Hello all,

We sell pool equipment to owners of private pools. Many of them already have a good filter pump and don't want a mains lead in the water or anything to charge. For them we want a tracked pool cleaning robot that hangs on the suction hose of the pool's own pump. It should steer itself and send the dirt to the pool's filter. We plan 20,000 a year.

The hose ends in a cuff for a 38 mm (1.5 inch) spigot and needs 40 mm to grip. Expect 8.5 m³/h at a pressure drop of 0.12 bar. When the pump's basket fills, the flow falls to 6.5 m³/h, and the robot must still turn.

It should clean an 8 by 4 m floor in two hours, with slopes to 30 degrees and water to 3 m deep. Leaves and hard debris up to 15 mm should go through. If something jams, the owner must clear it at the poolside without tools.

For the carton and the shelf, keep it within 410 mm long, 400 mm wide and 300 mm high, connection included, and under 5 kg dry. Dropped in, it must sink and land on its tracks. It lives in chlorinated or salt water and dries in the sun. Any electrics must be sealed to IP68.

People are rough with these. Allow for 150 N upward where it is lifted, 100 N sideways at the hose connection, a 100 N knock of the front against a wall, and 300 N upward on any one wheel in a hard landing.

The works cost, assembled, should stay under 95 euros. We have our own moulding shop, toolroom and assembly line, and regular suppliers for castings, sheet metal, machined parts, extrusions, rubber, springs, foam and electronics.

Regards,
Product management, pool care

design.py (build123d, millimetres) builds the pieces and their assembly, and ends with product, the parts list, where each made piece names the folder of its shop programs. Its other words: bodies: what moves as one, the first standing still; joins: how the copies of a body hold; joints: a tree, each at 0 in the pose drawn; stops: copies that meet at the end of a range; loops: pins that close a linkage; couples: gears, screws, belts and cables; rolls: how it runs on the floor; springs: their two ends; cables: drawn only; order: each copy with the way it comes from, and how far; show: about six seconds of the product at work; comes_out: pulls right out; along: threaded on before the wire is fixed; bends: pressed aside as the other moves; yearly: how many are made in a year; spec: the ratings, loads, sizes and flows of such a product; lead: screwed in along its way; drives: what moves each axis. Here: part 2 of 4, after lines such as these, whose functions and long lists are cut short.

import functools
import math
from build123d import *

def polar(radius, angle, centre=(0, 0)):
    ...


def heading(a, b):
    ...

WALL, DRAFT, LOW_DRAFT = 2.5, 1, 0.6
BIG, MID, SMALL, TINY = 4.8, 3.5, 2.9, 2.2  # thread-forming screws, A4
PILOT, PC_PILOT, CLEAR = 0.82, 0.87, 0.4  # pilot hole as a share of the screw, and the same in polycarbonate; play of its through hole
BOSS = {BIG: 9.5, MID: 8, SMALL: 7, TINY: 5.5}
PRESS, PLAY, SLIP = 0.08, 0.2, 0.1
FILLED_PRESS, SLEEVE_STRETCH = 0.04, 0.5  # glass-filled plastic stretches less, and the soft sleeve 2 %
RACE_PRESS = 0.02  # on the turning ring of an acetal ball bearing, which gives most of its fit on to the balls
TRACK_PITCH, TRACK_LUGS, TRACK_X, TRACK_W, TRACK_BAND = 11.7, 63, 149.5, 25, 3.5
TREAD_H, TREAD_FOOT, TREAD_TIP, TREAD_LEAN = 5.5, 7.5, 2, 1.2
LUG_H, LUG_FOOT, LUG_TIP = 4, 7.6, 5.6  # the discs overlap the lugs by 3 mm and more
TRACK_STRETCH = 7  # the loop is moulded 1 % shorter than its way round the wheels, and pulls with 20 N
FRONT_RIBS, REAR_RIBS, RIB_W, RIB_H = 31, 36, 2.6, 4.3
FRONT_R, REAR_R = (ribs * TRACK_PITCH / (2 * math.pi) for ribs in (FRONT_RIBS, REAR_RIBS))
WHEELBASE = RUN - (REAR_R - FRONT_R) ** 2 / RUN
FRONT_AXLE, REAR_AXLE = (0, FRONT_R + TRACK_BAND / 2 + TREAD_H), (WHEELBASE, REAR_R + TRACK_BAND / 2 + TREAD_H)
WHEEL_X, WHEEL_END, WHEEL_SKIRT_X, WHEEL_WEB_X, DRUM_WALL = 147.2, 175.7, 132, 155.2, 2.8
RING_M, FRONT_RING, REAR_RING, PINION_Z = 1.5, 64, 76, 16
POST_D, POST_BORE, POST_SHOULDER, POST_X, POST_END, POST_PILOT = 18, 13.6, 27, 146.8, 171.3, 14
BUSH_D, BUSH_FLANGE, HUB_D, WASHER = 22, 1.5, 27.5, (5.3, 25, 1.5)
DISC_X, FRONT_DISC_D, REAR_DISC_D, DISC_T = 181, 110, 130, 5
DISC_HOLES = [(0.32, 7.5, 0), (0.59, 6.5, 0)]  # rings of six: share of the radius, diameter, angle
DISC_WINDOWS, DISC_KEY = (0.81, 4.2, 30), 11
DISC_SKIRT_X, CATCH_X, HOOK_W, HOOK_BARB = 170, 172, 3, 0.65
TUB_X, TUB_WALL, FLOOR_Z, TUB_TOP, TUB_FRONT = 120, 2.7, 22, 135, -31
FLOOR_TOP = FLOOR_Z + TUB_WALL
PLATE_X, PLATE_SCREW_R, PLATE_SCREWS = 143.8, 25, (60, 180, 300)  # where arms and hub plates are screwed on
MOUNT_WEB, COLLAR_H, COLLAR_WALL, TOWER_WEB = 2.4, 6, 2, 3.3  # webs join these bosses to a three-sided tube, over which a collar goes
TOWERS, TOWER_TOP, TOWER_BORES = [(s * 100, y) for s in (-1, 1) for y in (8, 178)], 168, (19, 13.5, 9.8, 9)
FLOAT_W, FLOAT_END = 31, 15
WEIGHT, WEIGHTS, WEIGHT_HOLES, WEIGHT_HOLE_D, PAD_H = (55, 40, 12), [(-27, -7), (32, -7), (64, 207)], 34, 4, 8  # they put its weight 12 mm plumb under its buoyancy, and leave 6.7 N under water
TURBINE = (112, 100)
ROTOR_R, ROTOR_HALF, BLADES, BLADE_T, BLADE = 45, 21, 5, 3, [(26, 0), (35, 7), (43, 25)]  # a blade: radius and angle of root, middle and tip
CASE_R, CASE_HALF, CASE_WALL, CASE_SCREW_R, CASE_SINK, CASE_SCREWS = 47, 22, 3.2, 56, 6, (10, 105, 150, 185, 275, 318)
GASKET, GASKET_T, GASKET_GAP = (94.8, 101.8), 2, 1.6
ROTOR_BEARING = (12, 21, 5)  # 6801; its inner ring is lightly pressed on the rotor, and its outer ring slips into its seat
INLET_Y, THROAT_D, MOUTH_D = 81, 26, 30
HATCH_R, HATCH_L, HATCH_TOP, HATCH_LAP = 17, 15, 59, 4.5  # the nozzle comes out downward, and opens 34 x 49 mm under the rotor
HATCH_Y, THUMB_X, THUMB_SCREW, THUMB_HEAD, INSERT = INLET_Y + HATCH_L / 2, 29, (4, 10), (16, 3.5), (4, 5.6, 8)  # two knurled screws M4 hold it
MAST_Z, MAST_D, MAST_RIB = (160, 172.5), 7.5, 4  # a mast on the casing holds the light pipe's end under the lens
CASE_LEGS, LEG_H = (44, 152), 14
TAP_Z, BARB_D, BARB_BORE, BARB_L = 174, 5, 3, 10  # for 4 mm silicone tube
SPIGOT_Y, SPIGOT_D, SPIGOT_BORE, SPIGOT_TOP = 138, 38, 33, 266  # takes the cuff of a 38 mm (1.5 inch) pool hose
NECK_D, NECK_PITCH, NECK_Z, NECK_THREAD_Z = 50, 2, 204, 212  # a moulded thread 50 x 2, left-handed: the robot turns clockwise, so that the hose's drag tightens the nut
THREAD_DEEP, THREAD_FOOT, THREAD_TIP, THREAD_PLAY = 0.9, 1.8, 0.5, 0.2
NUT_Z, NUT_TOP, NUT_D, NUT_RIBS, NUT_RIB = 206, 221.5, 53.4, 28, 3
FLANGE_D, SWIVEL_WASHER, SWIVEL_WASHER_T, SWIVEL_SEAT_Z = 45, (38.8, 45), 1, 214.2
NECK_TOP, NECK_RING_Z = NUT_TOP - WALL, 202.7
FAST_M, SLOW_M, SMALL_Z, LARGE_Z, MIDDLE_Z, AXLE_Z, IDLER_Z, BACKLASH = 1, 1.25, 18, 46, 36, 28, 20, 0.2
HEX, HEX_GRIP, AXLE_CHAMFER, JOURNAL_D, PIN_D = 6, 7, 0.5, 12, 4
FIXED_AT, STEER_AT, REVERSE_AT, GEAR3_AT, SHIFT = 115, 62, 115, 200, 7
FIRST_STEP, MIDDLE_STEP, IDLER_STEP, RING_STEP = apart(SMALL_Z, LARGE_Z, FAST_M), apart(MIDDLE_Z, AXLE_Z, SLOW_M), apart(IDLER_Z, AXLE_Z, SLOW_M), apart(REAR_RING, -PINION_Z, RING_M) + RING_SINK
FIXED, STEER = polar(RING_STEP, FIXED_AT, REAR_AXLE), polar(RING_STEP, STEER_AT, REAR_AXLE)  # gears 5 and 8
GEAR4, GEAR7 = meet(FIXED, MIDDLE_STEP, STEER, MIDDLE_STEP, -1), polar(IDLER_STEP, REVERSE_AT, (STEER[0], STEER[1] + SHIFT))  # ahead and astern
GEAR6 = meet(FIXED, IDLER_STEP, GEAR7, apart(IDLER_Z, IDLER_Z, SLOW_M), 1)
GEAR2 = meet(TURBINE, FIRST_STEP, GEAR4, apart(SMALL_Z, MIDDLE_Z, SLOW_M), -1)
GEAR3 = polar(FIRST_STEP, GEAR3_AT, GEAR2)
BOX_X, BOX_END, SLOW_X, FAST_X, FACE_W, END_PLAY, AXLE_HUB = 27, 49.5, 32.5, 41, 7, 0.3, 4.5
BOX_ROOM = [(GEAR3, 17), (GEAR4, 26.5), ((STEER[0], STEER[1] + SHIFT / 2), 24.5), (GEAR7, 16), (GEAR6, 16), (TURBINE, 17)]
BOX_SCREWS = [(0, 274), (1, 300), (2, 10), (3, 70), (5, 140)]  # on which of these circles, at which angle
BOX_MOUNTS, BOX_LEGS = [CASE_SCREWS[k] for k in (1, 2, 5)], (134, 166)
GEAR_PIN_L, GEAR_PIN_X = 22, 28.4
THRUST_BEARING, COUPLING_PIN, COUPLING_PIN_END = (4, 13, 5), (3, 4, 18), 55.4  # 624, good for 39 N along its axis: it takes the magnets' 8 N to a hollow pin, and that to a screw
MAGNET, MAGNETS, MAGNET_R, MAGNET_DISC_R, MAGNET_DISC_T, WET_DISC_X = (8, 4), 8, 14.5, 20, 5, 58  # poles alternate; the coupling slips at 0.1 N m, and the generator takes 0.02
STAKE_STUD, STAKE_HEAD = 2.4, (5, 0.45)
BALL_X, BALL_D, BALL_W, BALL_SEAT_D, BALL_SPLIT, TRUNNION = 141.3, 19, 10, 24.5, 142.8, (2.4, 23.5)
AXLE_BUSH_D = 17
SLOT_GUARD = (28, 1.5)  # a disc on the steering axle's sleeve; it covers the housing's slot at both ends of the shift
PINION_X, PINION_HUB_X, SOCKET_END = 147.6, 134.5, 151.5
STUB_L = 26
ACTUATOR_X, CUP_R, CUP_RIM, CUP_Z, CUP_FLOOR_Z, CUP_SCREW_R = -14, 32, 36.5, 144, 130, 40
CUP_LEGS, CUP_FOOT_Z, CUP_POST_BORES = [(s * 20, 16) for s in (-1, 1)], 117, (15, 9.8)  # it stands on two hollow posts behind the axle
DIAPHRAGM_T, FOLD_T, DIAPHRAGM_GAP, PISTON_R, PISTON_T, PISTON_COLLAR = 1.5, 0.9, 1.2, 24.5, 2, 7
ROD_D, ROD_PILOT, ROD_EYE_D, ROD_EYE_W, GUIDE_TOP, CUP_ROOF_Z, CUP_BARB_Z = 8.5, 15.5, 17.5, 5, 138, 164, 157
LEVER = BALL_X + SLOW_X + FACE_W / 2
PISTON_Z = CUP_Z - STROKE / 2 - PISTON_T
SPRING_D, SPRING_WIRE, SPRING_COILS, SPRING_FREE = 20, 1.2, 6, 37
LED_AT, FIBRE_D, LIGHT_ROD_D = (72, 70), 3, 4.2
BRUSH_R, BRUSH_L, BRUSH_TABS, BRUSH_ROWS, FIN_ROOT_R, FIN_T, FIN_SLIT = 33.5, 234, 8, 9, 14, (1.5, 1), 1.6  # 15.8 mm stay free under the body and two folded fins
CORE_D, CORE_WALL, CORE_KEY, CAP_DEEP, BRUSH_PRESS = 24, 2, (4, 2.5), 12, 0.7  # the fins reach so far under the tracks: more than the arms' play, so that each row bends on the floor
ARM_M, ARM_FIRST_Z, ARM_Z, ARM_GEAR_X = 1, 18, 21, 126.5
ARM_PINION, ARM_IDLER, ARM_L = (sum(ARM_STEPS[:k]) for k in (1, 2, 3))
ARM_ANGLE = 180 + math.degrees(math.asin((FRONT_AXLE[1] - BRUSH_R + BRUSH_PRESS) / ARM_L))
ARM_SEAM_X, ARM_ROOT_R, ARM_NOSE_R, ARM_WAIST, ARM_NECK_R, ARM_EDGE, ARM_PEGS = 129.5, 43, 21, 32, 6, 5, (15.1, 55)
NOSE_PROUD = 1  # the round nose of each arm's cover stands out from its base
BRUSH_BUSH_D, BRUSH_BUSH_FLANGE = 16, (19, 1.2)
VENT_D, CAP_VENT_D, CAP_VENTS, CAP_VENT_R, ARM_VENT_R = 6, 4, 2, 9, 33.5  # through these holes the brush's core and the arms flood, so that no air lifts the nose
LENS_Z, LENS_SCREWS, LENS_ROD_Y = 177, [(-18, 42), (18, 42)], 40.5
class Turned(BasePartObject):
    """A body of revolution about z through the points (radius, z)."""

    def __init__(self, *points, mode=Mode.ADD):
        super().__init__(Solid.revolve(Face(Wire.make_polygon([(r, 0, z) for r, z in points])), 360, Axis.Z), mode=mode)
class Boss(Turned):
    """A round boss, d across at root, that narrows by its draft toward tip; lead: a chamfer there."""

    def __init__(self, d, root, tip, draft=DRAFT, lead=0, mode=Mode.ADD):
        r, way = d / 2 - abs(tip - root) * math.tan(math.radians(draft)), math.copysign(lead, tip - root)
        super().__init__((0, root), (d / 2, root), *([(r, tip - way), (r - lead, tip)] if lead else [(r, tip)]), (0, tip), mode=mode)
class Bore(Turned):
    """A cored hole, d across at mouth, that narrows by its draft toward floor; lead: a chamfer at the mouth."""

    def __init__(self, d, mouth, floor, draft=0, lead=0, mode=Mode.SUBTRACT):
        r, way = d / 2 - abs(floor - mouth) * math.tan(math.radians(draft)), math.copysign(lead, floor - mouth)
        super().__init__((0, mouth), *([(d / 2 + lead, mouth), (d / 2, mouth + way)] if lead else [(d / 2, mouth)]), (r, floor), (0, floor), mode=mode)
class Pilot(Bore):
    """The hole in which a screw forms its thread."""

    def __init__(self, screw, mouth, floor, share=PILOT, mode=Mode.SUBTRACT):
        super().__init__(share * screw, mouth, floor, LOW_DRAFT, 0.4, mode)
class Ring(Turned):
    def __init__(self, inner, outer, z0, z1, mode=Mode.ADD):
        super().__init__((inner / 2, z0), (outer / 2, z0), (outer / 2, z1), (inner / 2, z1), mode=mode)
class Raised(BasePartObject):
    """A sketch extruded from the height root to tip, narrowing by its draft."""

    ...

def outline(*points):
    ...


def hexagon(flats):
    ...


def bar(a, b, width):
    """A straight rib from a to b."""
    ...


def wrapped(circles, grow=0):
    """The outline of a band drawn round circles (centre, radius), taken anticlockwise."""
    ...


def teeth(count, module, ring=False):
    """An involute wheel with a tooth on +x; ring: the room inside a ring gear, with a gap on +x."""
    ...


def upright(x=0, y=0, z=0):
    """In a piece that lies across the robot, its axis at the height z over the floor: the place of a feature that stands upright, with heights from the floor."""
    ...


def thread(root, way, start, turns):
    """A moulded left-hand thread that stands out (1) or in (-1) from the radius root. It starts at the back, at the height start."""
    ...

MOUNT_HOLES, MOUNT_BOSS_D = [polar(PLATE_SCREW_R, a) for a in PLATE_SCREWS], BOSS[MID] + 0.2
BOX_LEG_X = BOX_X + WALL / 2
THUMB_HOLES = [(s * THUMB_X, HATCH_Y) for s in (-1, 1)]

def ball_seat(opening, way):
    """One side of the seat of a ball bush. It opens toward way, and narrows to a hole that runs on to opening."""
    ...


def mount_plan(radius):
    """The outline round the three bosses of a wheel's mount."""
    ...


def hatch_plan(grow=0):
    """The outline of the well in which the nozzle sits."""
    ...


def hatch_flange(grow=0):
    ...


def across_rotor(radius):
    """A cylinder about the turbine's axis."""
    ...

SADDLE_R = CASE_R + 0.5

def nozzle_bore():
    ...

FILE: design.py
def make_nozzle():
    """It aims the water at the blades' hollow side, and its saddle is the bottom of the casing. Taken out by hand, it takes with it the edge
    at which a stone can wedge, and lets two fingers reach the rotor."""
    mouth, top, lean = FLOOR_Z - WALL, HATCH_TOP - PLAY, (HATCH_TOP - FLOOR_Z) * math.tan(math.radians(LOW_DRAFT))
    with BuildPart() as nozzle:
        Raised(hatch_flange(), mouth, FLOOR_Z)
        Raised(hatch_plan(-PLAY), FLOOR_Z, top - 1, LOW_DRAFT)
        Raised(hatch_plan(-PLAY - lean), top - 1, top, 35)
        add(across_rotor(SADDLE_R), mode=Mode.SUBTRACT)
        add(nozzle_bore(), mode=Mode.SUBTRACT)
        with BuildPart(mode=Mode.SUBTRACT):  # cored out under the saddle
            for z, inset in ((mouth, 0), (top, lean)):
                with BuildSketch(Plane.XY.offset(z)) as crescent:
                    add(hatch_plan(-WALL - inset))
                    with Locations((0, INLET_Y)):
                        Circle(THROAT_D / 2 + WALL + 2 * inset, mode=Mode.SUBTRACT)
                    fillet(crescent.vertices().group_by(Axis.Y)[0], 1.6 - lean - inset + 0.2)
            loft(ruled=True)
            add(across_rotor(SADDLE_R + WALL), mode=Mode.SUBTRACT)
        with Locations(*THUMB_HOLES):
            Bore(THUMB_SCREW[0] + CLEAR, mouth, FLOOR_Z)
    return nozzle.part


def make_weight():
    with BuildPart() as weight:
        Box(*WEIGHT, align=(Align.CENTER, Align.CENTER, Align.MIN))
        with GridLocations(WEIGHT_HOLES, 0, 2, 1):
            Hole(WEIGHT_HOLE_D / 2)
    return weight.part


def make_float():
    ends = [y for _, y in TOWERS[:2]]
    with BuildPart() as block:
        with BuildSketch(mode=Mode.PRIVATE) as plan:
            with Locations((0, sum(ends) / 2)):
                RectangleRounded(FLOAT_W, ends[1] - ends[0] + 2 * FLOAT_END, 10)
        Raised(plan.sketch, TUB_TOP, TOWER_TOP, 1.5)
        fillet(block.edges().group_by(Axis.Z)[-1], 3)
        with Locations(*[(0, y) for y in ends]):
            Bore(TOWER_BORES[2] + 2 * WALL + 0.6, TUB_TOP, TOWER_TOP, DRAFT * 0.7)
    return block.part


# ==== Wheels and tracks


def drum_r(radius):
    return radius - TRACK_BAND / 2 - RIB_H


def hook_window(diameter):
    """The window in a wheel's web through which the underside of a hook is moulded."""
    at = DISC_WINDOWS[0] * diameter / 2
    return bar((at + 0.1, 0), (at + 2, 0), HOOK_W + 0.4)


def hook(diameter):
    """One of the six arms that hold a disc"""
    at = DISC_WINDOWS[0] * diameter / 2
    with BuildPart() as arm:
        for run in ([(WHEEL_WEB_X + WALL, -2.4, 0.1, 0.4), (CATCH_X + 0.1, -1.5, 0.3, 0)], [(CATCH_X + 0.1, -1.5, 0.4 + HOOK_BARB, 0), (CATCH_X + 2.6, -1.4, 0.1, -0.1)]):
            for z, inner, outer, wider in run:
                with BuildSketch(Plane.XY.offset(z)):
                    add(bar((at + inner, 0), (at + outer, 0), HOOK_W + wider))
            loft(ruled=True)
    return arm.part


def wheel(radius, ribs, ring, inner_end, disc_d):
    """A drum with ribs for the track's lugs, a ring gear behind its web, and the hooks and key of its disc."""
    out, flange, web = drum_r(radius), TRACK_X - 0.3, WHEEL_WEB_X + WALL
    inside, lean = out - DRUM_WALL, math.tan(math.radians(LOW_DRAFT))
    rim, mouth = out - lean * (WHEEL_END - flange), inside + lean * (WHEEL_END - web)
    sleeve = (ring / 2 + 1.6) * RING_M
    skirt = [(sleeve, WHEEL_X), (sleeve + lean * (WHEEL_X - inner_end), inner_end), (sleeve + DRUM_WALL - lean * (WHEEL_X - inner_end), inner_end), (sleeve + DRUM_WALL, WHEEL_X)] if inner_end < WHEEL_X else []
    with BuildPart() as drum:
        Turned((0, WHEEL_X), *skirt, (radius, WHEEL_X), (radius, flange), (out, flange), (rim, WHEEL_END), (mouth + 0.4, WHEEL_END), (mouth, WHEEL_END - 0.5), (inside, web), (0, web))
        Raised(teeth(ring, RING_M, ring=True), WHEEL_X, WHEEL_WEB_X, mode=Mode.SUBTRACT)
        with PolarLocations(0, ribs):
            Raised(bar((out - 1.5, 0), (out + RIB_H, 0), RIB_W), flange, WHEEL_END, LOW_DRAFT)
        Boss(HUB_D, WHEEL_WEB_X, POST_X + 0.3 + BUSH_FLANGE)
        Boss(HUB_D, web, POST_END - 0.3)
        with PolarLocations(0, 6):  # spokes
            Raised(bar((HUB_D / 2 - 1.5, 0), (inside + 1, 0), 1.9), web, web + 8, DRAFT)
        Bore(BUSH_D - PRESS + 0.22, POST_X + 0.3 + BUSH_FLANGE, POST_END - 0.3, 0.55, 0.5)
        with PolarLocations(0, 6, DISC_WINDOWS[2]):
            Raised(hook_window(disc_d), WHEEL_WEB_X, web, mode=Mode.SUBTRACT)
            add(hook(disc_d))
        with BuildSketch(mode=Mode.PRIVATE) as key:
            Circle(rim)
            Circle(mouth + 0.4, mode=Mode.SUBTRACT)
            Rectangle(2 * radius, DISC_KEY, align=(Align.MIN, Align.CENTER), mode=Mode.INTERSECT)
        Raised(key.sketch, WHEEL_END, DISC_X - 0.5, DRAFT)
    return drum.part


def make_front_wheel():
    return wheel(FRONT_R, FRONT_RIBS, FRONT_RING, WHEEL_X, FRONT_DISC_D)


def make_rear_wheel():
    return wheel(REAR_R, REAR_RIBS, REAR_RING, WHEEL_SKIRT_X, REAR_DISC_D)


def make_wheel_bush():
    start, end = POST_X + 0.3, POST_END - 0.3
    with BuildPart() as bush:
        Boss(HUB_D - 1, start, start + BUSH_FLANGE, 0)
        Boss(BUSH_D + 0.22, start + BUSH_FLANGE, end, 0.55, 0.5)
        Bore(POST_D + PLAY + 0.05, start, end, 0.55, 0.5)
    return bush.part


def disc(diameter, radius):
    """The pale disc that closes a wheel and keeps the track on. Its skirt centres it in the drum; under each small hole lies a catch for one of the wheel's hooks."""
    back, skirt, edge = DISC_X - WALL, drum_r(radius) - DRUM_WALL - 0.05, diameter / 2
    share, window, turn = DISC_WINDOWS
    with BuildPart() as cap:
        Turned((0, DISC_X), (edge - 0.15, DISC_X), (edge, DISC_X - DISC_T), (edge - 2, DISC_X - DISC_T), (edge - 2.2, back - 0.3), (skirt + 0.1, back - 0.3),
               (skirt, DISC_SKIRT_X + 0.4), (skirt - 0.4, DISC_SKIRT_X), (skirt - 1.6, DISC_SKIRT_X), (skirt - 1.8, back), (0, back))
        fillet(cap.edges().filter_by(GeomType.CIRCLE).group_by(Axis.Z)[-1], 1.8)
        with PolarLocations(0, 6, turn):
            Raised(bar((share * edge + 0.3, 0), (skirt - 0.8, 0), window + 2.4), back, DISC_SKIRT_X, LOW_DRAFT)
        with PolarLocations(share * edge, 6, turn):
            Bore(window, DISC_X, CATCH_X, LOW_DRAFT, 0.4)
        for share, d, turn in DISC_HOLES:
            with PolarLocations(share * edge, 6, turn):
                Bore(d, DISC_X, back, lead=0.5)
        Bore(3.5, DISC_X, DISC_X - 0.5, 30)
        Raised(bar((skirt + 0.4, 0), (edge + 1, 0), DISC_KEY + 0.5), DISC_X - DISC_T, DISC_X, -DRAFT, mode=Mode.SUBTRACT)
    return cap.part


def make_front_disc():
    return disc(FRONT_DISC_D, FRONT_R)


def make_rear_disc():
    return disc(REAR_DISC_D, REAR_R)


# The track is drawn as moulded: each end of its loop lies a quarter of the stretch inside its wheel
LOOP = [((FRONT_AXLE[0] + TRACK_STRETCH / 4, FRONT_AXLE[1]), FRONT_R), ((REAR_AXLE[0] - TRACK_STRETCH / 4, REAR_AXLE[1]), REAR_R)]
LOOP_PITCH = TRACK_PITCH - TRACK_STRETCH / TRACK_LUGS


def on_track(lug):
    """The place of that lug on the middle of the track's band, counted from under the front axle forward; its x points outward."""
    run, tilt = lug * LOOP_PITCH + TRACK_STRETCH / 8, heading(LOOP[0][0], LOOP[1][0])
    front, top = math.radians(180 - 2 * tilt) * FRONT_R, WHEELBASE - TRACK_STRETCH / 2
    rear = math.radians(180 + 2 * tilt) * REAR_R
    if run < front:
        way, start, along = 270 - math.degrees(run / FRONT_R), LOOP[0], 0
    elif run < front + top:
        way, start, along = 90 + 2 * tilt, LOOP[0], run - front
    elif run < front + top + rear:
        way, start, along = 90 + 2 * tilt - math.degrees((run - front - top) / REAR_R), LOOP[1], 0
    else:
        way, start, along = 270, LOOP[1], run - front - top - rear
    return Location(polar(along, way - 90, polar(start[1], way, start[0])), way)


def make_track():
    half = TRACK_BAND / 2
    with BuildPart() as track:
        with BuildSketch():
            add(wrapped(LOOP, half))
            add(wrapped(LOOP, -half), mode=Mode.SUBTRACT)
            with Locations(*[on_track(k + 0.5) for k in range(TRACK_LUGS)]):
                add(outline((half - 0.3, -TREAD_FOOT / 2), (half + TREAD_H, TREAD_LEAN - TREAD_TIP / 2), (half + TREAD_H, TREAD_LEAN + TREAD_TIP / 2), (half - 0.3, TREAD_FOOT / 2)))
            with Locations(*[on_track(k) for k in range(TRACK_LUGS)]):
                add(outline((0.3 - half, LUG_FOOT / 2), (-half - LUG_H, LUG_TIP / 2), (-half - LUG_H, -LUG_TIP / 2), (0.3 - half, -LUG_FOOT / 2)))
        extrude(amount=TRACK_W)
    return track.part


def mount_collar():
    """Behind a wheel's post: a collar that goes over the chassis' mount and centres the plate, and ribs from the post's root toward the screws"""
    mouth, r = PLATE_X - COLLAR_H, MOUNT_BOSS_D / 2 - (PLATE_X - COLLAR_H - TUB_X) * math.tan(math.radians(LOW_DRAFT)) + SLIP
    with BuildPart() as collar:
        Raised(mount_plan(r + COLLAR_WALL), PLATE_X, mouth, DRAFT)
        Raised(mount_plan(r), mouth, PLATE_X, LOW_DRAFT, mode=Mode.SUBTRACT)
        Raised(mount_plan(r + 0.5), mouth, mouth + 0.6, 45, mode=Mode.SUBTRACT)
        for angle in PLATE_SCREWS:
            Raised(bar(polar(POST_D / 2 - 1, angle), polar(PLATE_SCREW_R - 7, angle), COLLAR_WALL), PLATE_X, mouth, DRAFT)
        Boss(POST_D, PLATE_X, mouth)
        Bore(POST_BORE + 0.2, mouth, PLATE_X, DRAFT)
    return collar.part


def wheel_post():
    """The hollow post on which a wheel turns, with the boss of its screw"""
    with BuildPart() as post:
        Boss(POST_SHOULDER, PLATE_X + WALL, POST_X, 0)
        Boss(POST_D, POST_X, POST_END, 0.55, 0.5)
    with BuildPart() as hollow:
        Boss(POST_BORE, PLATE_X, POST_END - WALL, 0.55)
        Boss(BOSS[BIG] - 1, POST_END - WALL, POST_END - POST_PILOT, DRAFT, mode=Mode.SUBTRACT)
        Pilot(BIG, POST_END, POST_END - POST_PILOT, mode=Mode.ADD)
    return post.part, hollow.part


def make_hub_plate():
    """Carries a rear wheel's post, and closes the seat of the axle's ball bush."""
    post, hollow = wheel_post()
    plan = [((0, 0), PLATE_SCREW_R + 8), ((RING_STEP, 0), BALL_SEAT_D / 2)]
    with BuildPart() as plate:
        Raised(wrapped(plan), PLATE_X, PLATE_X + WALL)
        add(mount_collar())
        add(post)
        add(hollow, mode=Mode.SUBTRACT)
        with Locations((RING_STEP, 0)):
            Boss(BALL_SEAT_D, PLATE_X, BALL_SPLIT + 0.1, 0)
            add(ball_seat(PLATE_X + WALL, -1), mode=Mode.SUBTRACT)
        with Locations(*MOUNT_HOLES):
            Bore(MID + CLEAR, PLATE_X, PLATE_X + WALL)
    return plate.part


def make_ball_bush():
    with BuildPart() as bush:
        with Locations((0, 0, BALL_X)):
            Sphere(BALL_D / 2)
            Box(BALL_D + 1, BALL_D + 1, BALL_W, mode=Mode.INTERSECT)
            Cylinder(TRUNNION[0] / 2, TRUNNION[1], rotation=(0, 90, 0))  # its trunnions let it tilt, but not spin
        Bore(JOURNAL_D + PLAY, BALL_X + BALL_W / 2, BALL_X - BALL_W / 2, 0.5, 0.3)
    return bush.part


def make_axle_bush():
    with BuildPart() as bush:
        Boss(AXLE_BUSH_D, BALL_X + BALL_W / 2, BALL_X - BALL_W / 2, LOW_DRAFT, 0.5)
        Bore(JOURNAL_D + PLAY, BALL_X + BALL_W / 2, BALL_X - BALL_W / 2, 0.5, 0.3)
    return bush.part


def make_final_pinion():
    end = WHEEL_WEB_X - 1.3
    with BuildPart() as pinion:
        Raised(teeth(PINION_Z, RING_M), PINION_X, end, DRAFT)
        Boss(JOURNAL_D + 2.5, PINION_X, BALL_X + BALL_W / 2 + END_PLAY, 0)
        Boss(JOURNAL_D, BALL_X + BALL_W / 2 + END_PLAY, PINION_HUB_X, 0.5, 0.5)
        Turned((5.6, end), (8, end), (7.8, end - 4.5), (5.8, end - 4.5), mode=Mode.SUBTRACT)
        add(socket(PINION_HUB_X, SOCKET_END), mode=Mode.SUBTRACT)
    return pinion.part


def socket(mouth, floor):
    """The hexagonal seat of an axle. It grips at its floor and widens toward its mouth, which has a lead-in."""
    way, deep = math.copysign(1, floor - mouth), abs(floor - mouth)
    eased = max(deep - HEX_GRIP, 0)
    with BuildPart() as seat:
        Raised(hexagon(HEX - PRESS), mouth + way * eased, floor)
        if eased:
            Raised(hexagon(HEX - PRESS), mouth + way * eased, mouth, -LOW_DRAFT)
        Raised(hexagon(HEX + 0.9), mouth, mouth + way * 0.6, 40)
    return seat.part


def slip_socket(mouth, floor):
    """The same where an axle slides in by hand: it has play, and a wide funnel that finds the axle as this is turned."""
    way = math.copysign(1, floor - mouth)
    with BuildPart() as seat:
        Raised(hexagon(HEX + SLIP), floor, mouth, -0.5)
        Raised(hexagon(HEX + 2.6), mouth, mouth + way * 1.6, 38)
    return seat.part


AXLE_END = SLOW_X - AXLE_HUB + 2
FIXED_L, STEER_L = SOCKET_END - AXLE_END, SOCKET_END + 2 * SLOW_X + FACE_W - AXLE_END  # each is pressed into its pinion, and is shut in between its gear and the wheel


def axle(length):
    """A length of hexagon bar with chamfered ends."""
    flat = HEX / 2 - AXLE_CHAMFER
    with BuildPart() as shaft:
        Raised(hexagon(HEX), 0, length)
        Turned((0, 0), (flat, 0), (flat + 1.5, 1.5), (flat + 1.5, length - 1.5), (flat, length), (0, length), mode=Mode.INTERSECT)
    return shaft.part


def make_fixed_axle():
    return axle(FIXED_L)


def make_steering_axle():
    return axle(STEER_L)


def make_stub_axle():
    return axle(STUB_L)


def make_axle_sleeve():
    """The round journal on the steering axle that the push rod's eye holds. It can't wander: its flange lies at the eye, its disc at the gear housing.
    The disc also keeps stones out of the housing's slot. The mould parts along the axis."""
    start, flange, end = -ROD_EYE_W - 1, ROD_EYE_W / 2 + 0.8, BOX_X - 0.5 - ACTUATOR_X
    with BuildPart() as sleeve:
        Boss(JOURNAL_D - 0.5, flange, start, 0.5, 0.6)
        Boss(JOURNAL_D + 3, flange, flange + 2, 0)
        Boss(JOURNAL_D - 0.5, flange + 2, end, LOW_DRAFT, 0.4)
        Boss(SLOT_GUARD[0], end - 0.5 - SLOT_GUARD[1], end - 0.5, 0)
        add(slip_socket(start, flange), mode=Mode.SUBTRACT)
        Raised(hexagon(HEX + SLIP), flange, end, -0.5, mode=Mode.SUBTRACT)
    return sleeve.part


# ==== Brush and its arms

ARM_PEG_AT = [polar(ARM_PEGS[0], s * ARM_PEGS[1], (ARM_L, 0)) for s in (-1, 1)]
ARM_VENTS = [polar(ARM_VENT_R, s * (ARM_ANGLE - 90)) for s in (-1, 1)]  # behind the wheel: on either side one lies at the top and lets the air out, and the other lets water in
ARM_PIN_X = TUB_X + 1.5


def arm_plan(inset=0):
    """A round root on the front axle, a waist, and a round nose about the brush."""
    with BuildSketch(mode=Mode.PRIVATE) as plan:
        Circle(ARM_ROOT_R - inset)
        with Locations((ARM_L, 0)):
            Circle(ARM_NOSE_R - inset)
        Rectangle(ARM_L, ARM_WAIST - 2 * inset, align=(Align.MIN, Align.CENTER))
        fillet(plan.vertices().filter_by(lambda v: 0 < v.X < ARM_L and abs(v.Y) > 1), ARM_NECK_R + inset)
    return plan.sketch


def make_arm_base():
    floor = TUB_X + WALL
    with BuildPart() as shell:
        Raised(arm_plan(), ARM_SEAM_X, TUB_X, DRAFT)
        Raised(arm_plan(WALL), ARM_SEAM_X, floor, DRAFT, mode=Mode.SUBTRACT)
        Raised(mount_plan(MOUNT_BOSS_D / 2 + SLIP), TUB_X, floor, mode=Mode.SUBTRACT)  # it slides over the chassis' mount
        Raised(mount_plan(MOUNT_BOSS_D / 2 + SLIP + 0.4), TUB_X, TUB_X + 0.4, 45, mode=Mode.SUBTRACT)
        with Locations((ARM_L, 0)):  # the seat of the brush's bush
            Boss(BRUSH_BUSH_D + 2 * WALL, floor, ARM_GEAR_X - END_PLAY)
            Bore(BRUSH_BUSH_D - PRESS, TUB_X, ARM_GEAR_X - END_PLAY, 0.5, 0.4)
        with Locations((ARM_IDLER, 0)):
            Boss(PIN_D + 4.4, floor, ARM_GEAR_X - END_PLAY)
            Bore(PIN_D + SLIP, ARM_GEAR_X - END_PLAY, ARM_PIN_X, lead=0.3)
        with Locations((ARM_PINION, 0)):
            Turned((HEX / 2 + 1.5, floor), (HEX / 2 + 3.7, floor), (HEX / 2 + 3.6, ARM_GEAR_X - END_PLAY), (HEX / 2 + 1.6, ARM_GEAR_X - END_PLAY))
        with Locations(*ARM_PEG_AT):
            Boss(3.2, floor, ARM_SEAM_X + 4, 0.5, 0.4)
    return shell.part


def make_arm_cover():
    post, hollow = wheel_post()
    gear_end = ARM_GEAR_X + FACE_W + END_PLAY
    with BuildPart() as room:
        Raised(arm_plan(WALL), ARM_SEAM_X, PLATE_X, DRAFT)
        fillet(room.edges().group_by(Axis.Z)[-1], ARM_EDGE - WALL)
    with BuildPart() as shell:
        Raised(arm_plan(), ARM_SEAM_X, PLATE_X + WALL, DRAFT)
        fillet(shell.edges().group_by(Axis.Z)[-1], ARM_EDGE)
        with BuildPart() as nose:
            with Locations((ARM_L, 0)):
                Turned((0, ARM_SEAM_X), (ARM_NOSE_R - 0.1, ARM_SEAM_X), (ARM_NOSE_R + NOSE_PROUD, ARM_SEAM_X + NOSE_PROUD), (ARM_NOSE_R + NOSE_PROUD - 0.3, PLATE_X + WALL), (0, PLATE_X + WALL))
            fillet(nose.edges().filter_by(GeomType.CIRCLE).group_by(Axis.Z)[-1], ARM_EDGE)
        add(room.part, mode=Mode.SUBTRACT)
        add([post, mount_collar()])
        add(hollow, mode=Mode.SUBTRACT)
        with Locations(*MOUNT_HOLES):
            Bore(MID + CLEAR, PLATE_X, PLATE_X + WALL)
        with Locations(*ARM_VENTS):
            Bore(VENT_D, PLATE_X, PLATE_X + WALL)
        with Locations((ARM_PINION, 0)):  # the seat of the pinion's bush
            Boss(AXLE_BUSH_D + 2 * WALL, PLATE_X, gear_end)
            Bore(AXLE_BUSH_D - PRESS, BALL_X + BALL_W / 2, BALL_X - BALL_W / 2, LOW_DRAFT, 0.4)
            Bore(AXLE_BUSH_D - 1.5, BALL_X - BALL_W / 2, gear_end)
        with Locations((ARM_IDLER, 0)):
            Boss(PIN_D + 4.4, PLATE_X, gear_end)
            Bore(PIN_D + SLIP, gear_end, PLATE_X, lead=0.4)
        with Locations((ARM_L, 0)):
            Boss(JOURNAL_D + 1, PLATE_X, gear_end)
            Bore(JOURNAL_D - 3, gear_end, PLATE_X, DRAFT)
        for peg in ARM_PEG_AT:
            with Locations(Location(peg, heading((ARM_L, 0), peg))):  # a boss that joins the wall
                Raised(Face(Wire([Edge.make_three_point_arc((0, 3), (-3, 0), (0, -3)), *Wire.make_polygon([(0, -3), (4.2, -3), (4.2, 3), (0, 3)], close=False).edges()])), PLATE_X, ARM_SEAM_X, LOW_DRAFT)
        with Locations(*ARM_PEG_AT):  # the base's pegs line up the nose
            Bore(3.2 + SLIP, ARM_SEAM_X, PLATE_X - 1, 0.5, 0.3)
    return shell.part


def make_brush_bush():
    d, thick = BRUSH_BUSH_FLANGE
    with BuildPart() as bush:
        Boss(d, TUB_X, TUB_X - thick, 0)
        Boss(BRUSH_BUSH_D, TUB_X, ARM_GEAR_X - END_PLAY, 0.5, 0.4)
        Bore(JOURNAL_D + PLAY, TUB_X - thick, ARM_GEAR_X - END_PLAY, 0.5, 0.4)
    return bush.part


def spur(count, module, start, hub_r):
    """A moulded spur wheel, cored from both faces down to a web."""
    rim = (count / 2 - 1.25) * module - 2.2
    with BuildPart() as gear:
        Raised(teeth(count, module), start, start + FACE_W)
        if rim - hub_r > 1.2:
            for face, way in ((start, 1), (start + FACE_W, -1)):
                Turned((hub_r, face), (rim, face), (rim - 0.1, face + way * 2.3), (hub_r + 0.1, face + way * 2.3), mode=Mode.SUBTRACT)
    return gear.part


def make_arm_pinion():
    with BuildPart() as gear:
        add(spur(ARM_FIRST_Z, ARM_M, ARM_GEAR_X, 6))
        add(socket(ARM_GEAR_X + FACE_W, ARM_GEAR_X), mode=Mode.SUBTRACT)
    return gear.part


def make_intermediate_wheel():
    with BuildPart() as gear:
        add(spur(ARM_Z, ARM_M, ARM_GEAR_X, 4.4))
        Bore(PIN_D + PLAY, ARM_GEAR_X, ARM_GEAR_X + FACE_W, lead=0.3)
    return gear.part

def make_brush_gear():
    with BuildPart() as gear:
        add(spur(ARM_Z, ARM_M, ARM_GEAR_X, 5.5))
        add(socket(ARM_GEAR_X, ARM_GEAR_X + FACE_W), mode=Mode.SUBTRACT)
    return gear.part


def keyed(diameter, width, deep):
    """A circle with two keyways."""
    with BuildSketch(mode=Mode.PRIVATE) as shape:
        Circle(diameter / 2)
        with PolarLocations(diameter / 2, 2, 90):
            Rectangle(2 * deep, width, mode=Mode.SUBTRACT)
    return shape.sketch


CORE_L = BRUSH_L - 2 * 2
CORE_BORE = (CORE_D - 2 * CORE_WALL, CORE_KEY[0] + 2 * CORE_WALL, CORE_KEY[1])


def make_brush_core():
    with BuildPart() as tube:
        with BuildSketch():
            add(keyed(CORE_D, *CORE_KEY))
            add(keyed(*CORE_BORE), mode=Mode.SUBTRACT)
        extrude(amount=CORE_L / 2, both=True)
    return tube.part


def make_brush_sleeve():
    """Rows of fins, slit into tabs that are staggered from row to row. They stand so wide apart that no more than two lie over each other when they fold.
    The mould gives the sleeve in its wrapped shape, as one tube"""
    fin = lambda root, tip: outline((FIN_ROOT_R - 1, -root / 2), (BRUSH_R, -tip / 2), (BRUSH_R, tip / 2), (FIN_ROOT_R - 1, root / 2))
    tab, half = CORE_L / BRUSH_TABS, CORE_L / 2
    with BuildPart() as sleeve:
        with BuildSketch():
            Circle(FIN_ROOT_R)
            add(keyed(CORE_D - SLEEVE_STRETCH, CORE_KEY[0] - PLAY, CORE_KEY[1] - PLAY - SLEEVE_STRETCH / 2), mode=Mode.SUBTRACT)
        extrude(amount=half, both=True)
        tabs = []
        for row in range(1, BRUSH_ROWS + 1):
            slits = [tab * (k + 0.5) - half for k in range(BRUSH_TABS)] if row % 2 else [tab * k - half for k in range(1, BRUSH_TABS)]
            for start, end in zip([-half, *(z + FIN_SLIT / 2 for z in slits)], [*(z - FIN_SLIT / 2 for z in slits), half]):
                tabs.append(Solid.extrude(Location((0, 0, start), 360 * row / BRUSH_ROWS) * fin(*FIN_T), (0, 0, end - start)))
        add(tabs)
    return sleeve.part


CAP_SOCKET_X = ARM_GEAR_X + FACE_W - STUB_L


def make_brush_cap():
    end, plug, collar = CORE_L / 2, CORE_BORE[0] / 2 - 0.05, TUB_X - BRUSH_BUSH_FLANGE[1] - END_PLAY
    with BuildPart() as cap:
        Turned((plug - 2.2, end), (plug, end), (plug - 0.12, end - CAP_DEEP + 0.6), (plug - 0.6, end - CAP_DEEP), (plug - 2, end - CAP_DEEP))
        Raised(bar((0, -CORE_D), (0, CORE_D), CORE_BORE[1] + 0.35), end - CAP_DEEP, end, LOW_DRAFT, mode=Mode.SUBTRACT)
        Boss(2 * FIN_ROOT_R + 1, end, end + WALL, 0)
        Boss(JOURNAL_D, end, CAP_SOCKET_X - 2)
        Boss(JOURNAL_D + 5, end + WALL, collar, 0)
        with PolarLocations(CAP_VENT_R, CAP_VENTS):  # they notch the collar and the plug, and so lead past the bush's flange
            Bore(CAP_VENT_D, collar, end - CAP_DEEP - 1, DRAFT)
        Boss(JOURNAL_D, collar, ARM_GEAR_X - END_PLAY, 0.5, 0.5)
        add(socket(ARM_GEAR_X - END_PLAY, CAP_SOCKET_X), mode=Mode.SUBTRACT)
    return cap.part


# ==== Turbine and gear module. Nothing of them is seen from outside

ROTOR_WEB = ROTOR_HALF - WALL
BEARING_END = CASE_HALF + ROTOR_BEARING[2]
SEAT_END, SEAT_D = BOX_X + WALL - 0.5, ROTOR_BEARING[1] + 2 * WALL
CASE_HOLES = [polar(CASE_SCREW_R, a) for a in CASE_SCREWS]


def rel(point):
    """A place (y, z), taken from the turbine's axis."""
    return point[0] - TURBINE[0], point[1] - TURBINE[1]


def stands(x, y):
    """In a piece built about the turbine's axis: the place of an upright feature, whose z is the height over the floor."""
    return upright(x, y - TURBINE[0], TURBINE[1])


def blade(grow=0):
    with BuildSketch(mode=Mode.PRIVATE) as shape:
        SlotArc(Edge.make_three_point_arc(*(polar(*p) for p in BLADE)), BLADE_T + grow)
    return shape.sketch


def rotor_disc(side):
    with BuildPart() as end:
        Boss(2 * ROTOR_R, side * ROTOR_WEB, side * ROTOR_HALF, 0)
        Boss(ROTOR_BEARING[0] + 2, side * ROTOR_HALF, side * CASE_HALF, 0)
        Boss(ROTOR_BEARING[0] + RACE_PRESS, side * CASE_HALF, side * (BEARING_END + 1.5), 0, 0.5)
    return end.part


def make_turbine():
    """Five curved blades on a disc. They leave the middle open, and their gaps are wider than the inlet."""
    with BuildPart() as rotor:
        add(rotor_disc(1))
        with PolarLocations(0, BLADES):
            Raised(blade(), ROTOR_WEB, -ROTOR_WEB - 1, 0.55)
        add(socket(BEARING_END + 1.5, ROTOR_HALF), mode=Mode.SUBTRACT)
    return rotor.part


def make_turbine_disc():
    with BuildPart() as end:
        add(rotor_disc(-1))
        with PolarLocations(0, BLADES):  # the blades are welded into these grooves
            Raised(blade(-0.65), -ROTOR_WEB, -ROTOR_WEB - 1, mode=Mode.SUBTRACT)
        Bore(ROTOR_BEARING[0] - 2 * WALL, -BEARING_END - 1.5, -ROTOR_HALF, DRAFT)
    return end.part


def bearing_seat(side, shut):
    """The lid's seat is shut, and leaves the rotor its end play; the casing's has a narrow gap round the journal."""
    floor = BEARING_END + (END_PLAY if shut else 0)
    with BuildPart() as seat:
        Bore(ROTOR_BEARING[1] + PLAY, side * CASE_HALF, side * floor, 0.55, 0.4, Mode.ADD)
        Bore(ROTOR_BEARING[1] - 3, side * floor, side * (BEARING_END + (2 if shut else 0.7)), 3, mode=Mode.ADD)
        Bore(ROTOR_BEARING[0] + 1, side * floor, side * (BEARING_END + 2), mode=Mode.ADD)
    return seat.part


def case_room():
    with BuildPart() as room:
        Boss(2 * CASE_R + 1, -CASE_HALF, CASE_HALF, LOW_DRAFT)
    return room.part


def outlet_bore():
    with BuildPart() as bore:
        with Locations(stands(0, SPIGOT_Y)):
            Turned((0, TURBINE[1] + 16), (SPIGOT_BORE / 2 - 0.8, TURBINE[1] + 16), (SPIGOT_BORE / 2 + 0.2, NECK_Z), (SPIGOT_BORE / 2 + 2.6, SWIVEL_SEAT_Z - 2), (SPIGOT_BORE / 2 + 2.7, SWIVEL_SEAT_Z), (FLANGE_D / 2 + 0.2, SWIVEL_SEAT_Z),
                   (FLANGE_D / 2 + 0.3, NECK_TOP), (0, NECK_TOP))
    return bore.part


def inlet_bore():
    """The nozzle's well, and the throat that goes on from it."""
    with BuildPart() as bore:
        with Locations(stands(0, 0)):
            Raised(hatch_plan(), FLOOR_Z, HATCH_TOP, LOW_DRAFT)
            Raised(hatch_plan(0.6), FLOOR_Z, FLOOR_Z + 0.8, 45)
            Raised(hatch_plan(-(HATCH_TOP - FLOOR_Z) * math.tan(math.radians(LOW_DRAFT))), HATCH_TOP, HATCH_TOP + 4, 45)
        with Locations(stands(0, INLET_Y)):
            Turned((0, HATCH_TOP), (THROAT_D / 2 + 0.3, HATCH_TOP), (THROAT_D / 2, TURBINE[1] - 14), (0, TURBINE[1] - 14))
    return bore.part


def mast_bore():
    """It narrows, and grips the light pipe, which is threaded down through it."""
    with BuildPart() as bore:
        with Locations(stands(0, LENS_ROD_Y)):
            Bore(FIBRE_D + PLAY, MAST_Z[1], MAST_Z[0], 0.55, 0.5, Mode.ADD)
    return bore.part


def leg_holes(x, places):
    with BuildPart() as holes:
        with Locations(*[stands(x, y) for y in places]):
            Pilot(MID, FLOOR_TOP, FLOOR_TOP + LEG_H - 2, mode=Mode.ADD)
    return holes.part


def legs(x, places, up_to):
    """Screw bosses that stand on the chassis' floor, on a web that reaches up to the body."""
    with BuildPart() as stand:
        Raised(outline(*map(rel, [(places[0], FLOOR_TOP + 3), (places[1], FLOOR_TOP + 3), (places[1], FLOOR_TOP + LEG_H), *up_to, (places[0], FLOOR_TOP + LEG_H)])), x - WALL / 2, x + WALL / 2)
        with Locations(*[stands(x, y) for y in places]):
            Turned((0, FLOOR_TOP), (BOSS[MID] / 2, FLOOR_TOP), (BOSS[MID] / 2, FLOOR_TOP + LEG_H - 2), (WALL / 2 - 0.1, FLOOR_TOP + LEG_H + 0.5), (0, FLOOR_TOP + LEG_H + 0.5))
    return stand.part


TAP_X = SPIGOT_BORE / 2 + WALL + BARB_L + 2


def make_turbine_casing():
    out, rim, root = CASE_R + CASE_WALL, -CASE_HALF + GASKET_GAP, NECK_D / 2 - THREAD_DEEP
    with BuildPart() as casing:
        Turned((0, rim), (out, rim), (out + 0.3, 0), (out, CASE_HALF + WALL), (0, CASE_HALF + WALL))
        Boss(SEAT_D, CASE_HALF + WALL, SEAT_END, DRAFT, 0.5)
        with Locations(stands(0, SPIGOT_Y)):  # the outlet, and the threaded neck for the nut
            Turned((0, TURBINE[1] + 16), (SPIGOT_BORE / 2 + WALL - 0.8, TURBINE[1] + 16), (SPIGOT_BORE / 2 + WALL + 0.2, NECK_Z), (SPIGOT_BORE / 2 + WALL + 1.8, NUT_Z + 3), (root, NECK_THREAD_Z - 1.2), (root, NECK_TOP), (0, NECK_TOP))
            add(thread(root, 1, NECK_THREAD_Z, 3))
            ring, low, high = (NECK_D + PLAY) / 2, NECK_RING_Z, NECK_RING_Z + WALL  # this ring gives the hose's side pull to the cover's collar
            Turned((SPIGOT_BORE / 2, low - 0.5), (ring, low + 0.2), (ring, high - 0.8), (ring - 0.6, high - 0.2), (SPIGOT_BORE / 2, high + 0.5))
        with Locations(stands(0, 0)):  # the well for the nozzle
            Raised(hatch_plan(WALL), FLOOR_Z, HATCH_TOP + 1)
            Raised(hatch_plan(WALL), HATCH_TOP + 1, HATCH_TOP + 6, 45)
        with Locations(stands(0, INLET_Y)):
            Turned((0, HATCH_TOP), (THROAT_D / 2 + WALL + 0.3, HATCH_TOP), (THROAT_D / 2 + WALL, TURBINE[1] - 14), (0, TURBINE[1] - 14))
        with Locations(stands(0, LENS_ROD_Y)):  # the mast: a socket on a web, with a rib to each side
            Boss(MAST_D, *MAST_Z, 0)
        head, foot = rel((LENS_ROD_Y + 2, sum(MAST_Z) / 2)), polar(CASE_R + 1, 128)
        Raised(outline((head[0], head[1] - 5), polar(CASE_R + 1, 140), polar(CASE_R + 1, 116), (head[0], head[1] + 5)), -WALL / 2, WALL / 2)
        for side in (-1, 1):
            Raised(bar(head, foot, 2), 0, side * MAST_RIB, DRAFT)
        add(legs(0, CASE_LEGS, [polar(CASE_R, -15, TURBINE), polar(CASE_R, 185, TURBINE)]))
        for angle, place in zip(CASE_SCREWS, CASE_HOLES):
            tie = bar(polar(out - 1, angle), polar(CASE_SCREW_R - 1.5, angle), WALL + 0.3)
            Raised(tie, 0, rim, 0.55)
            Raised(tie, 0, CASE_HALF + WALL, 0.55)
            with Locations(place):
                Boss(BOSS[SMALL], 0, -CASE_HALF, LOW_DRAFT)
                Boss(BOSS[SMALL], 0, BOX_X, LOW_DRAFT)
                Pilot(SMALL, -CASE_HALF, -1)
                Bore(SMALL + 0.6, BOX_X, BOX_X - CASE_SINK, DRAFT)
                Pilot(SMALL, BOX_X - CASE_SINK, 1)
        with Locations(rel((SPIGOT_Y, TAP_Z))):  # the tap for the pilot tube
            Boss(BARB_D + 0.4, -SPIGOT_BORE / 2 + 1, -TAP_X, 1.5, 0.4)
            Bore(BARB_BORE, -TAP_X, -SPIGOT_BORE / 2 + 2, 0.5)
        add([case_room(), bearing_seat(1, False), outlet_bore(), inlet_bore(), mast_bore(), leg_holes(0, CASE_LEGS)], mode=Mode.SUBTRACT)
    return casing.part


def make_casing_lid():
    with BuildPart() as lid:
        with BuildSketch(Plane.XY.offset(-CASE_HALF - WALL)):
            Circle(CASE_SCREW_R - 2)
            with Locations(*CASE_HOLES):
                Circle(BOSS[SMALL] / 2 + 0.5)
                Circle((SMALL + CLEAR) / 2, mode=Mode.SUBTRACT)
        extrude(amount=WALL)
        Turned((ROTOR_R + 0.8, -CASE_HALF), (CASE_R + 0.3, -CASE_HALF), (CASE_R + 0.25, -CASE_HALF + 3), (CASE_R - 0.1, -CASE_HALF + 3.6), (ROTOR_R + 0.9, -CASE_HALF + 3.6))
        Boss(SEAT_D, -CASE_HALF - WALL, -BEARING_END - 2 - WALL, DRAFT, 0.8)
        for angle in CASE_SCREWS:
            Raised(bar(polar(SEAT_D / 2 - 1, angle), polar(CASE_R, angle), 1.8), -CASE_HALF - WALL, -CASE_HALF - WALL - 3)
        add(bearing_seat(-1, True), mode=Mode.SUBTRACT)
    return lid.part


def make_casing_gasket():
    with BuildPart() as gasket:
        Ring(*GASKET, 0, GASKET_T)
    return gasket.part


def box_plan(grow=0):
    return wrapped([(rel(centre), r) for centre, r in BOX_ROOM], grow)


BOX_EARS = [(polar(BOX_ROOM[k][1] + 1, angle, rel(BOX_ROOM[k][0])), polar(BOX_ROOM[k][1] + WALL + 5, angle, rel(BOX_ROOM[k][0]))) for k, angle in BOX_SCREWS]
PINNED = [GEAR2, GEAR4, GEAR6, GEAR7]
COUPLING_PIN_X, THRUST_X = COUPLING_PIN_END - COUPLING_PIN[2], COUPLING_PIN_END - THRUST_BEARING[2]


def shift_slot(x, grow=0):
    """The slot in which gear 8's hub rises and falls; its ends set the depth of both meshes."""
    return wrapped([(rel(STEER), (JOURNAL_D + PLAY) / 2 + grow), (rel((STEER[0], STEER[1] + SHIFT * (BALL_X + x) / LEVER)), (JOURNAL_D + PLAY) / 2 + grow)])


def make_gear_housing():
    floor, seat = BOX_X + WALL, SLOW_X - END_PLAY
    with BuildPart() as housing:
        Raised(box_plan(WALL), floor, BOX_END, LOW_DRAFT)
        Raised(box_plan(), BOX_END, floor, LOW_DRAFT, mode=Mode.SUBTRACT)
        Raised(box_plan(WALL), BOX_X, floor)
        Raised(wrapped([((0, 0), 19), *[(polar(CASE_SCREW_R, a), 5) for a in BOX_MOUNTS[:2]]]), BOX_X, floor)
        add(legs(BOX_LEG_X, BOX_LEGS, [(BOX_LEGS[1], GEAR3[1]), (BOX_LEGS[0], GEAR3[1])]))
        for root, ear in BOX_EARS:
            Raised(wrapped([(root, BOSS[SMALL] / 2 + 0.5), (ear, BOSS[SMALL] / 2)]), BOX_X, floor)
            Raised(bar(root, ear, WALL), floor, BOX_END, 0.55)
            with Locations(ear):
                Boss(BOSS[SMALL], floor, BOX_END, LOW_DRAFT)
                Pilot(SMALL, BOX_END, floor)
        with Locations(*map(rel, PINNED)):  # these pins are shut in between housing and lid
            Boss(PIN_D + 5, floor, seat)
            Bore(PIN_D + SLIP, seat, GEAR_PIN_X, lead=0.3)
        with Locations(rel(GEAR3)):  # and this hollow one is screwed down
            Boss(PIN_D + 4, floor, FAST_X - END_PLAY)
            Bore(PIN_D + 0.04, FAST_X - END_PLAY, COUPLING_PIN_X, lead=0.3)
            Bore(PILOT * SMALL, COUPLING_PIN_X, GEAR_PIN_X, LOW_DRAFT)
        with Locations(rel(FIXED)):
            Boss(JOURNAL_D + 2 * WALL, floor, seat)
            Bore(JOURNAL_D + PLAY, seat, BOX_X, 0.5, 0.4)
        Raised(shift_slot(BOX_X, WALL), floor, seat - 0.4)
        Raised(shift_slot(BOX_X + WALL), seat, BOX_X, 0.5, mode=Mode.SUBTRACT)
        Bore(SEAT_D + PLAY, BOX_X, floor, lead=0.4)
        with Locations(*[polar(CASE_SCREW_R, a) for a in BOX_MOUNTS]):
            Bore(SMALL + CLEAR, BOX_X, floor)
        add(leg_holes(BOX_LEG_X, BOX_LEGS), mode=Mode.SUBTRACT)
    return housing.part


def make_gear_lid():
    slow, fast = SLOW_X + FACE_W + END_PLAY, FAST_X + FACE_W + END_PLAY
    with BuildPart() as lid:
        Raised(box_plan(WALL - 0.2), BOX_END, BOX_END + WALL)
        with BuildSketch(mode=Mode.PRIVATE) as lip:
            add(box_plan(-PLAY))
            add(box_plan(-PLAY - 1.5), mode=Mode.SUBTRACT)
        Raised(lip.sketch, BOX_END, BOX_END - 1.2)
        for root, ear in BOX_EARS:
            Raised(wrapped([(root, BOSS[SMALL] / 2 + 0.5), (ear, BOSS[SMALL] / 2)]), BOX_END, BOX_END + WALL)
            with Locations(ear):
                Bore(SMALL + CLEAR, BOX_END, BOX_END + WALL)
        for centre in PINNED:
            end = fast if centre is GEAR2 else slow
            with Locations(rel(centre)):
                Boss(PIN_D + 4.4, BOX_END, end)
                Bore(PIN_D + 0.06 + (BOX_END + 1.3 - end) / 48, end, BOX_END + 1.3, LOW_DRAFT, 0.3)
        with Locations(rel(FIXED)):
            Boss(JOURNAL_D + 2 * WALL, BOX_END, slow)
            Bore(JOURNAL_D + PLAY, slow, BOX_END + WALL, 0.5, 0.4)
        Raised(shift_slot(BOX_END, WALL), BOX_END, slow + 0.4, DRAFT)
        Raised(shift_slot(SLOW_X + FACE_W + 4), slow, BOX_END, 0.5, mode=Mode.SUBTRACT)  # closed outside, against stones
        with Locations(rel(GEAR3)):
            Bore(FAST_M * (SMALL_Z + 2) + 2, BOX_END, BOX_END + WALL)
    return lid.part


def make_gear_one():
    start = BEARING_END + 1.5
    with BuildPart() as gear:
        add(spur(SMALL_Z, FAST_M, FAST_X, 6))
        Boss(JOURNAL_D - 0.5, FAST_X, start, LOW_DRAFT)
        add(socket(start, ROTOR_HALF + STUB_L), mode=Mode.SUBTRACT)
    return gear.part


def make_gear_two():
    with BuildPart() as gear:
        add(spur(LARGE_Z, FAST_M, FAST_X, 13))
        Raised(teeth(SMALL_Z, SLOW_M), FAST_X, FAST_X - 8)
        Boss(PIN_D + 4.6, FAST_X - 8, SLOW_X, 0)
        Turned((4.4, FAST_X + FACE_W), (10.6, FAST_X + FACE_W), (10.5, FAST_X + WALL), (7.5, FAST_X + WALL), (7.3, SLOW_X + 3), (4.6, SLOW_X + 3), mode=Mode.SUBTRACT)
        Bore(PIN_D + PLAY, SLOW_X, FAST_X + FACE_W, lead=0.3)
    return gear.part


def magnet_pockets(face, way):
    """They open to the back of each disc, so that the coupling's pull holds the magnets on their floors."""
    with BuildPart() as pockets:
        with PolarLocations(MAGNET_R, MAGNETS):
            Bore(MAGNET[0] - PRESS, face, face + way * MAGNET[1], lead=0.2, mode=Mode.ADD)
    return pockets.part


def stakes(face, way, staked):
    """A stud stands between each two magnets, and is staked hot over both: they repel when the coupling slips."""
    d, high = STAKE_HEAD if staked else (STAKE_STUD, STAKE_HEAD[1] * (STAKE_HEAD[0] / STAKE_STUD) ** 2)
    with BuildPart() as studs:
        with PolarLocations(MAGNET_R * math.cos(math.pi / MAGNETS), MAGNETS, 180 / MAGNETS):
            Boss(d, face, face + way * high, 0)
    return studs.part


def make_gear_three(staked=True):
    """It carries the wet half of the magnet coupling. A ball bearing in its disc takes the magnets' pull, and keeps it 1.2 mm off the dry housing's wall."""
    back, hub, neck = WET_DISC_X - MAGNET_DISC_T, FAST_M * (SMALL_Z + 2), FAST_X + FACE_W + 0.5
    with BuildPart() as gear:
        Raised(teeth(SMALL_Z, FAST_M), neck, FAST_X, 0.55)
        Boss(hub + 0.6, back, neck)
        Boss(2 * MAGNET_DISC_R, WET_DISC_X, back, DRAFT)
        Bore(THRUST_BEARING[1] + 1.5, WET_DISC_X, COUPLING_PIN_END + 0.4, DRAFT)
        Bore(THRUST_BEARING[1] - RACE_PRESS, COUPLING_PIN_END + 0.4, THRUST_X, lead=0.4)
        Bore(THRUST_BEARING[1] - 3, THRUST_X, THRUST_X - 0.6)
        Turned((4, FAST_X), (5.9, FAST_X), (5.75, neck - 1), (4.15, neck - 1), mode=Mode.SUBTRACT)
        add(magnet_pockets(back, 1), mode=Mode.SUBTRACT)
        add(stakes(back, -1, staked))
        Bore(PIN_D + PLAY, FAST_X, THRUST_X, lead=0.3)
    return gear.part


def loose_gear(count):
    with BuildPart() as gear:
        add(spur(count, SLOW_M, SLOW_X, 4.5))
        Bore(PIN_D + PLAY, SLOW_X, SLOW_X + FACE_W, lead=0.3)
    return gear.part


def make_gear_four():
    return loose_gear(MIDDLE_Z)


def make_idler_gear():
    """Gears 6 and 7."""
    return loose_gear(IDLER_Z)


def make_axle_gear():
    """Gear 8 on the steering axle, and, turned over, gear 5 on the fixed axle."""
    with BuildPart() as gear:
        add(spur(AXLE_Z, SLOW_M, SLOW_X, JOURNAL_D / 2 + 1.2))
        Boss(JOURNAL_D, SLOW_X, SLOW_X - AXLE_HUB, 0.5, 0.4)
        Boss(JOURNAL_D, SLOW_X + FACE_W, SLOW_X + FACE_W + AXLE_HUB, 0.5, 0.4)
        add(slip_socket(SLOW_X - AXLE_HUB, STEER_L - SOCKET_END), mode=Mode.SUBTRACT)
    return gear.part


# ==== Steering actuator

CUP_HOLES = [polar(CUP_SCREW_R, 45 + 90 * k) for k in range(4)]
CUP_LID_Z = CUP_Z + DIAPHRAGM_GAP
SPRING_Z = PISTON_Z + 2 * PISTON_T + DIAPHRAGM_GAP
CUP_BARB_X = CUP_R + WALL + BARB_L + 2


def cup_flange():
    with BuildSketch(mode=Mode.PRIVATE) as flange:
        Circle(CUP_RIM + 1)
        with Locations(*CUP_HOLES):
            Circle(BOSS[SMALL] / 2 + 0.3)
    return flange.sketch


def make_lower_cup():
    """It guides the rod and stands on the chassis' posts."""
    floor = CUP_FLOOR_Z + WALL
    with BuildPart() as cup:
        Boss(2 * (CUP_R + WALL), CUP_Z, CUP_FLOOR_Z, DRAFT)
        Raised(cup_flange(), CUP_Z - WALL, CUP_Z)
        Bore(2 * CUP_R, CUP_Z, floor, DRAFT)
        Boss(ROD_D + 4.4, floor, GUIDE_TOP)
        Bore(ROD_D + CLEAR, CUP_FLOOR_Z, GUIDE_TOP, 0.55, 0.5)
        with Locations(*CUP_HOLES):  # these bosses stop the squeeze of the diaphragm
            Boss(BOSS[SMALL] - 0.6, CUP_Z, CUP_LID_Z, 0)
            Boss(BOSS[SMALL], CUP_Z - WALL, CUP_Z - 7)
            Pilot(SMALL, CUP_LID_Z, CUP_Z - 7)
        with Locations(*CUP_LEGS):
            Boss(BOSS[MID] + 0.2, CUP_FLOOR_Z, CUP_FOOT_Z, LOW_DRAFT)
            Pilot(MID, CUP_FOOT_Z, CUP_FLOOR_Z)
        with PolarLocations(CUP_R - 6, 4):  # the pool's water stands under the diaphragm, and sand falls out
            Bore(6, CUP_FLOOR_Z, floor)
    return cup.part


def spring_seat(z, way):
    r = SPRING_D / 2 - SPRING_WIRE - 0.3
    with BuildPart() as seat:
        Turned((r - 1.6, z), (r, z), (r - 0.3, z + way * 2.5), (r - 1.5, z + way * 2.5))
    return seat.part


def cup_room():
    with BuildPart() as room:
        Boss(2 * CUP_R, CUP_LID_Z, CUP_ROOF_Z, DRAFT)
    return room.part


def make_upper_cup():
    """The suction chamber of the actuator, with the spring in it."""
    with BuildPart() as cup:
        Boss(2 * (CUP_R + WALL), CUP_LID_Z, CUP_ROOF_Z + WALL, DRAFT, 1.5)
        Raised(cup_flange(), CUP_LID_Z, CUP_LID_Z + WALL)
        with Locations(Location(Plane((0, 0, CUP_BARB_Z), z_dir=(-1, 0, 0)))):
            Boss(BARB_D + 0.6, CUP_R + 1, CUP_BARB_X, 1.5, 0.4)
            Bore(BARB_BORE, CUP_BARB_X, CUP_R - 2, 0.5)
        add(cup_room(), mode=Mode.SUBTRACT)
        add(spring_seat(CUP_ROOF_Z, -1))
        with Locations(*CUP_HOLES):
            Bore(SMALL + CLEAR, CUP_LID_Z, CUP_LID_Z + WALL)
    return cup.part


def make_diaphragm():
    """A thick middle and rim, which are clamped, and between them a thin rolling fold, which stands toward the suction."""
    rim, middle, half = CUP_Z + DIAPHRAGM_GAP / 2, PISTON_Z + PISTON_T + DIAPHRAGM_GAP / 2, FOLD_T / 2
    hole, level = PISTON_COLLAR / 2 + 0.2, rim + 2
    with BuildPart() as sheet:
        with BuildSketch(Plane.XZ):
            with BuildLine():
                for way in (-half, half):
                    inner, outer = PISTON_R + 0.6 + way, CUP_R - 0.6 - way
                    FilletPolyline((hole, middle - way), (inner, middle - way), (inner, level), radius=1 + way)
                    ThreePointArc((inner, level), ((inner + outer) / 2, level + (outer - inner) / 2), (outer, level))
                    FilletPolyline((outer, level), (outer, rim - way), (CUP_RIM, rim - way), radius=1 + way)
                Line((hole, middle - half), (hole, middle + half))
                Line((CUP_RIM, rim - half), (CUP_RIM, rim + half))
            make_face()
            add([bar((hole, middle), (PISTON_R - 1, middle), DIAPHRAGM_T), bar((CUP_R + 0.7, rim), (CUP_RIM, rim), DIAPHRAGM_T)])
        revolve(axis=Axis.Z)
    return sheet.part


def make_diaphragm_plate():
    """One lies on each side of the diaphragm; the upper one seats the spring. Their collars meet, and stop the squeeze."""
    with BuildPart() as plate:
        Boss(2 * PISTON_R, 0, PISTON_T, 0)
        add(spring_seat(PISTON_T, 1))
        Boss(PISTON_COLLAR, 0, -DIAPHRAGM_GAP / 2, 0)
        Bore(MID + CLEAR, -DIAPHRAGM_GAP / 2, PISTON_T)
    return plate.part


def rod_hole():
    with BuildPart() as hole:
        with Locations(upright()):
            Pilot(MID, PISTON_Z, PISTON_Z - ROD_PILOT, mode=Mode.ADD)
    return hole.part
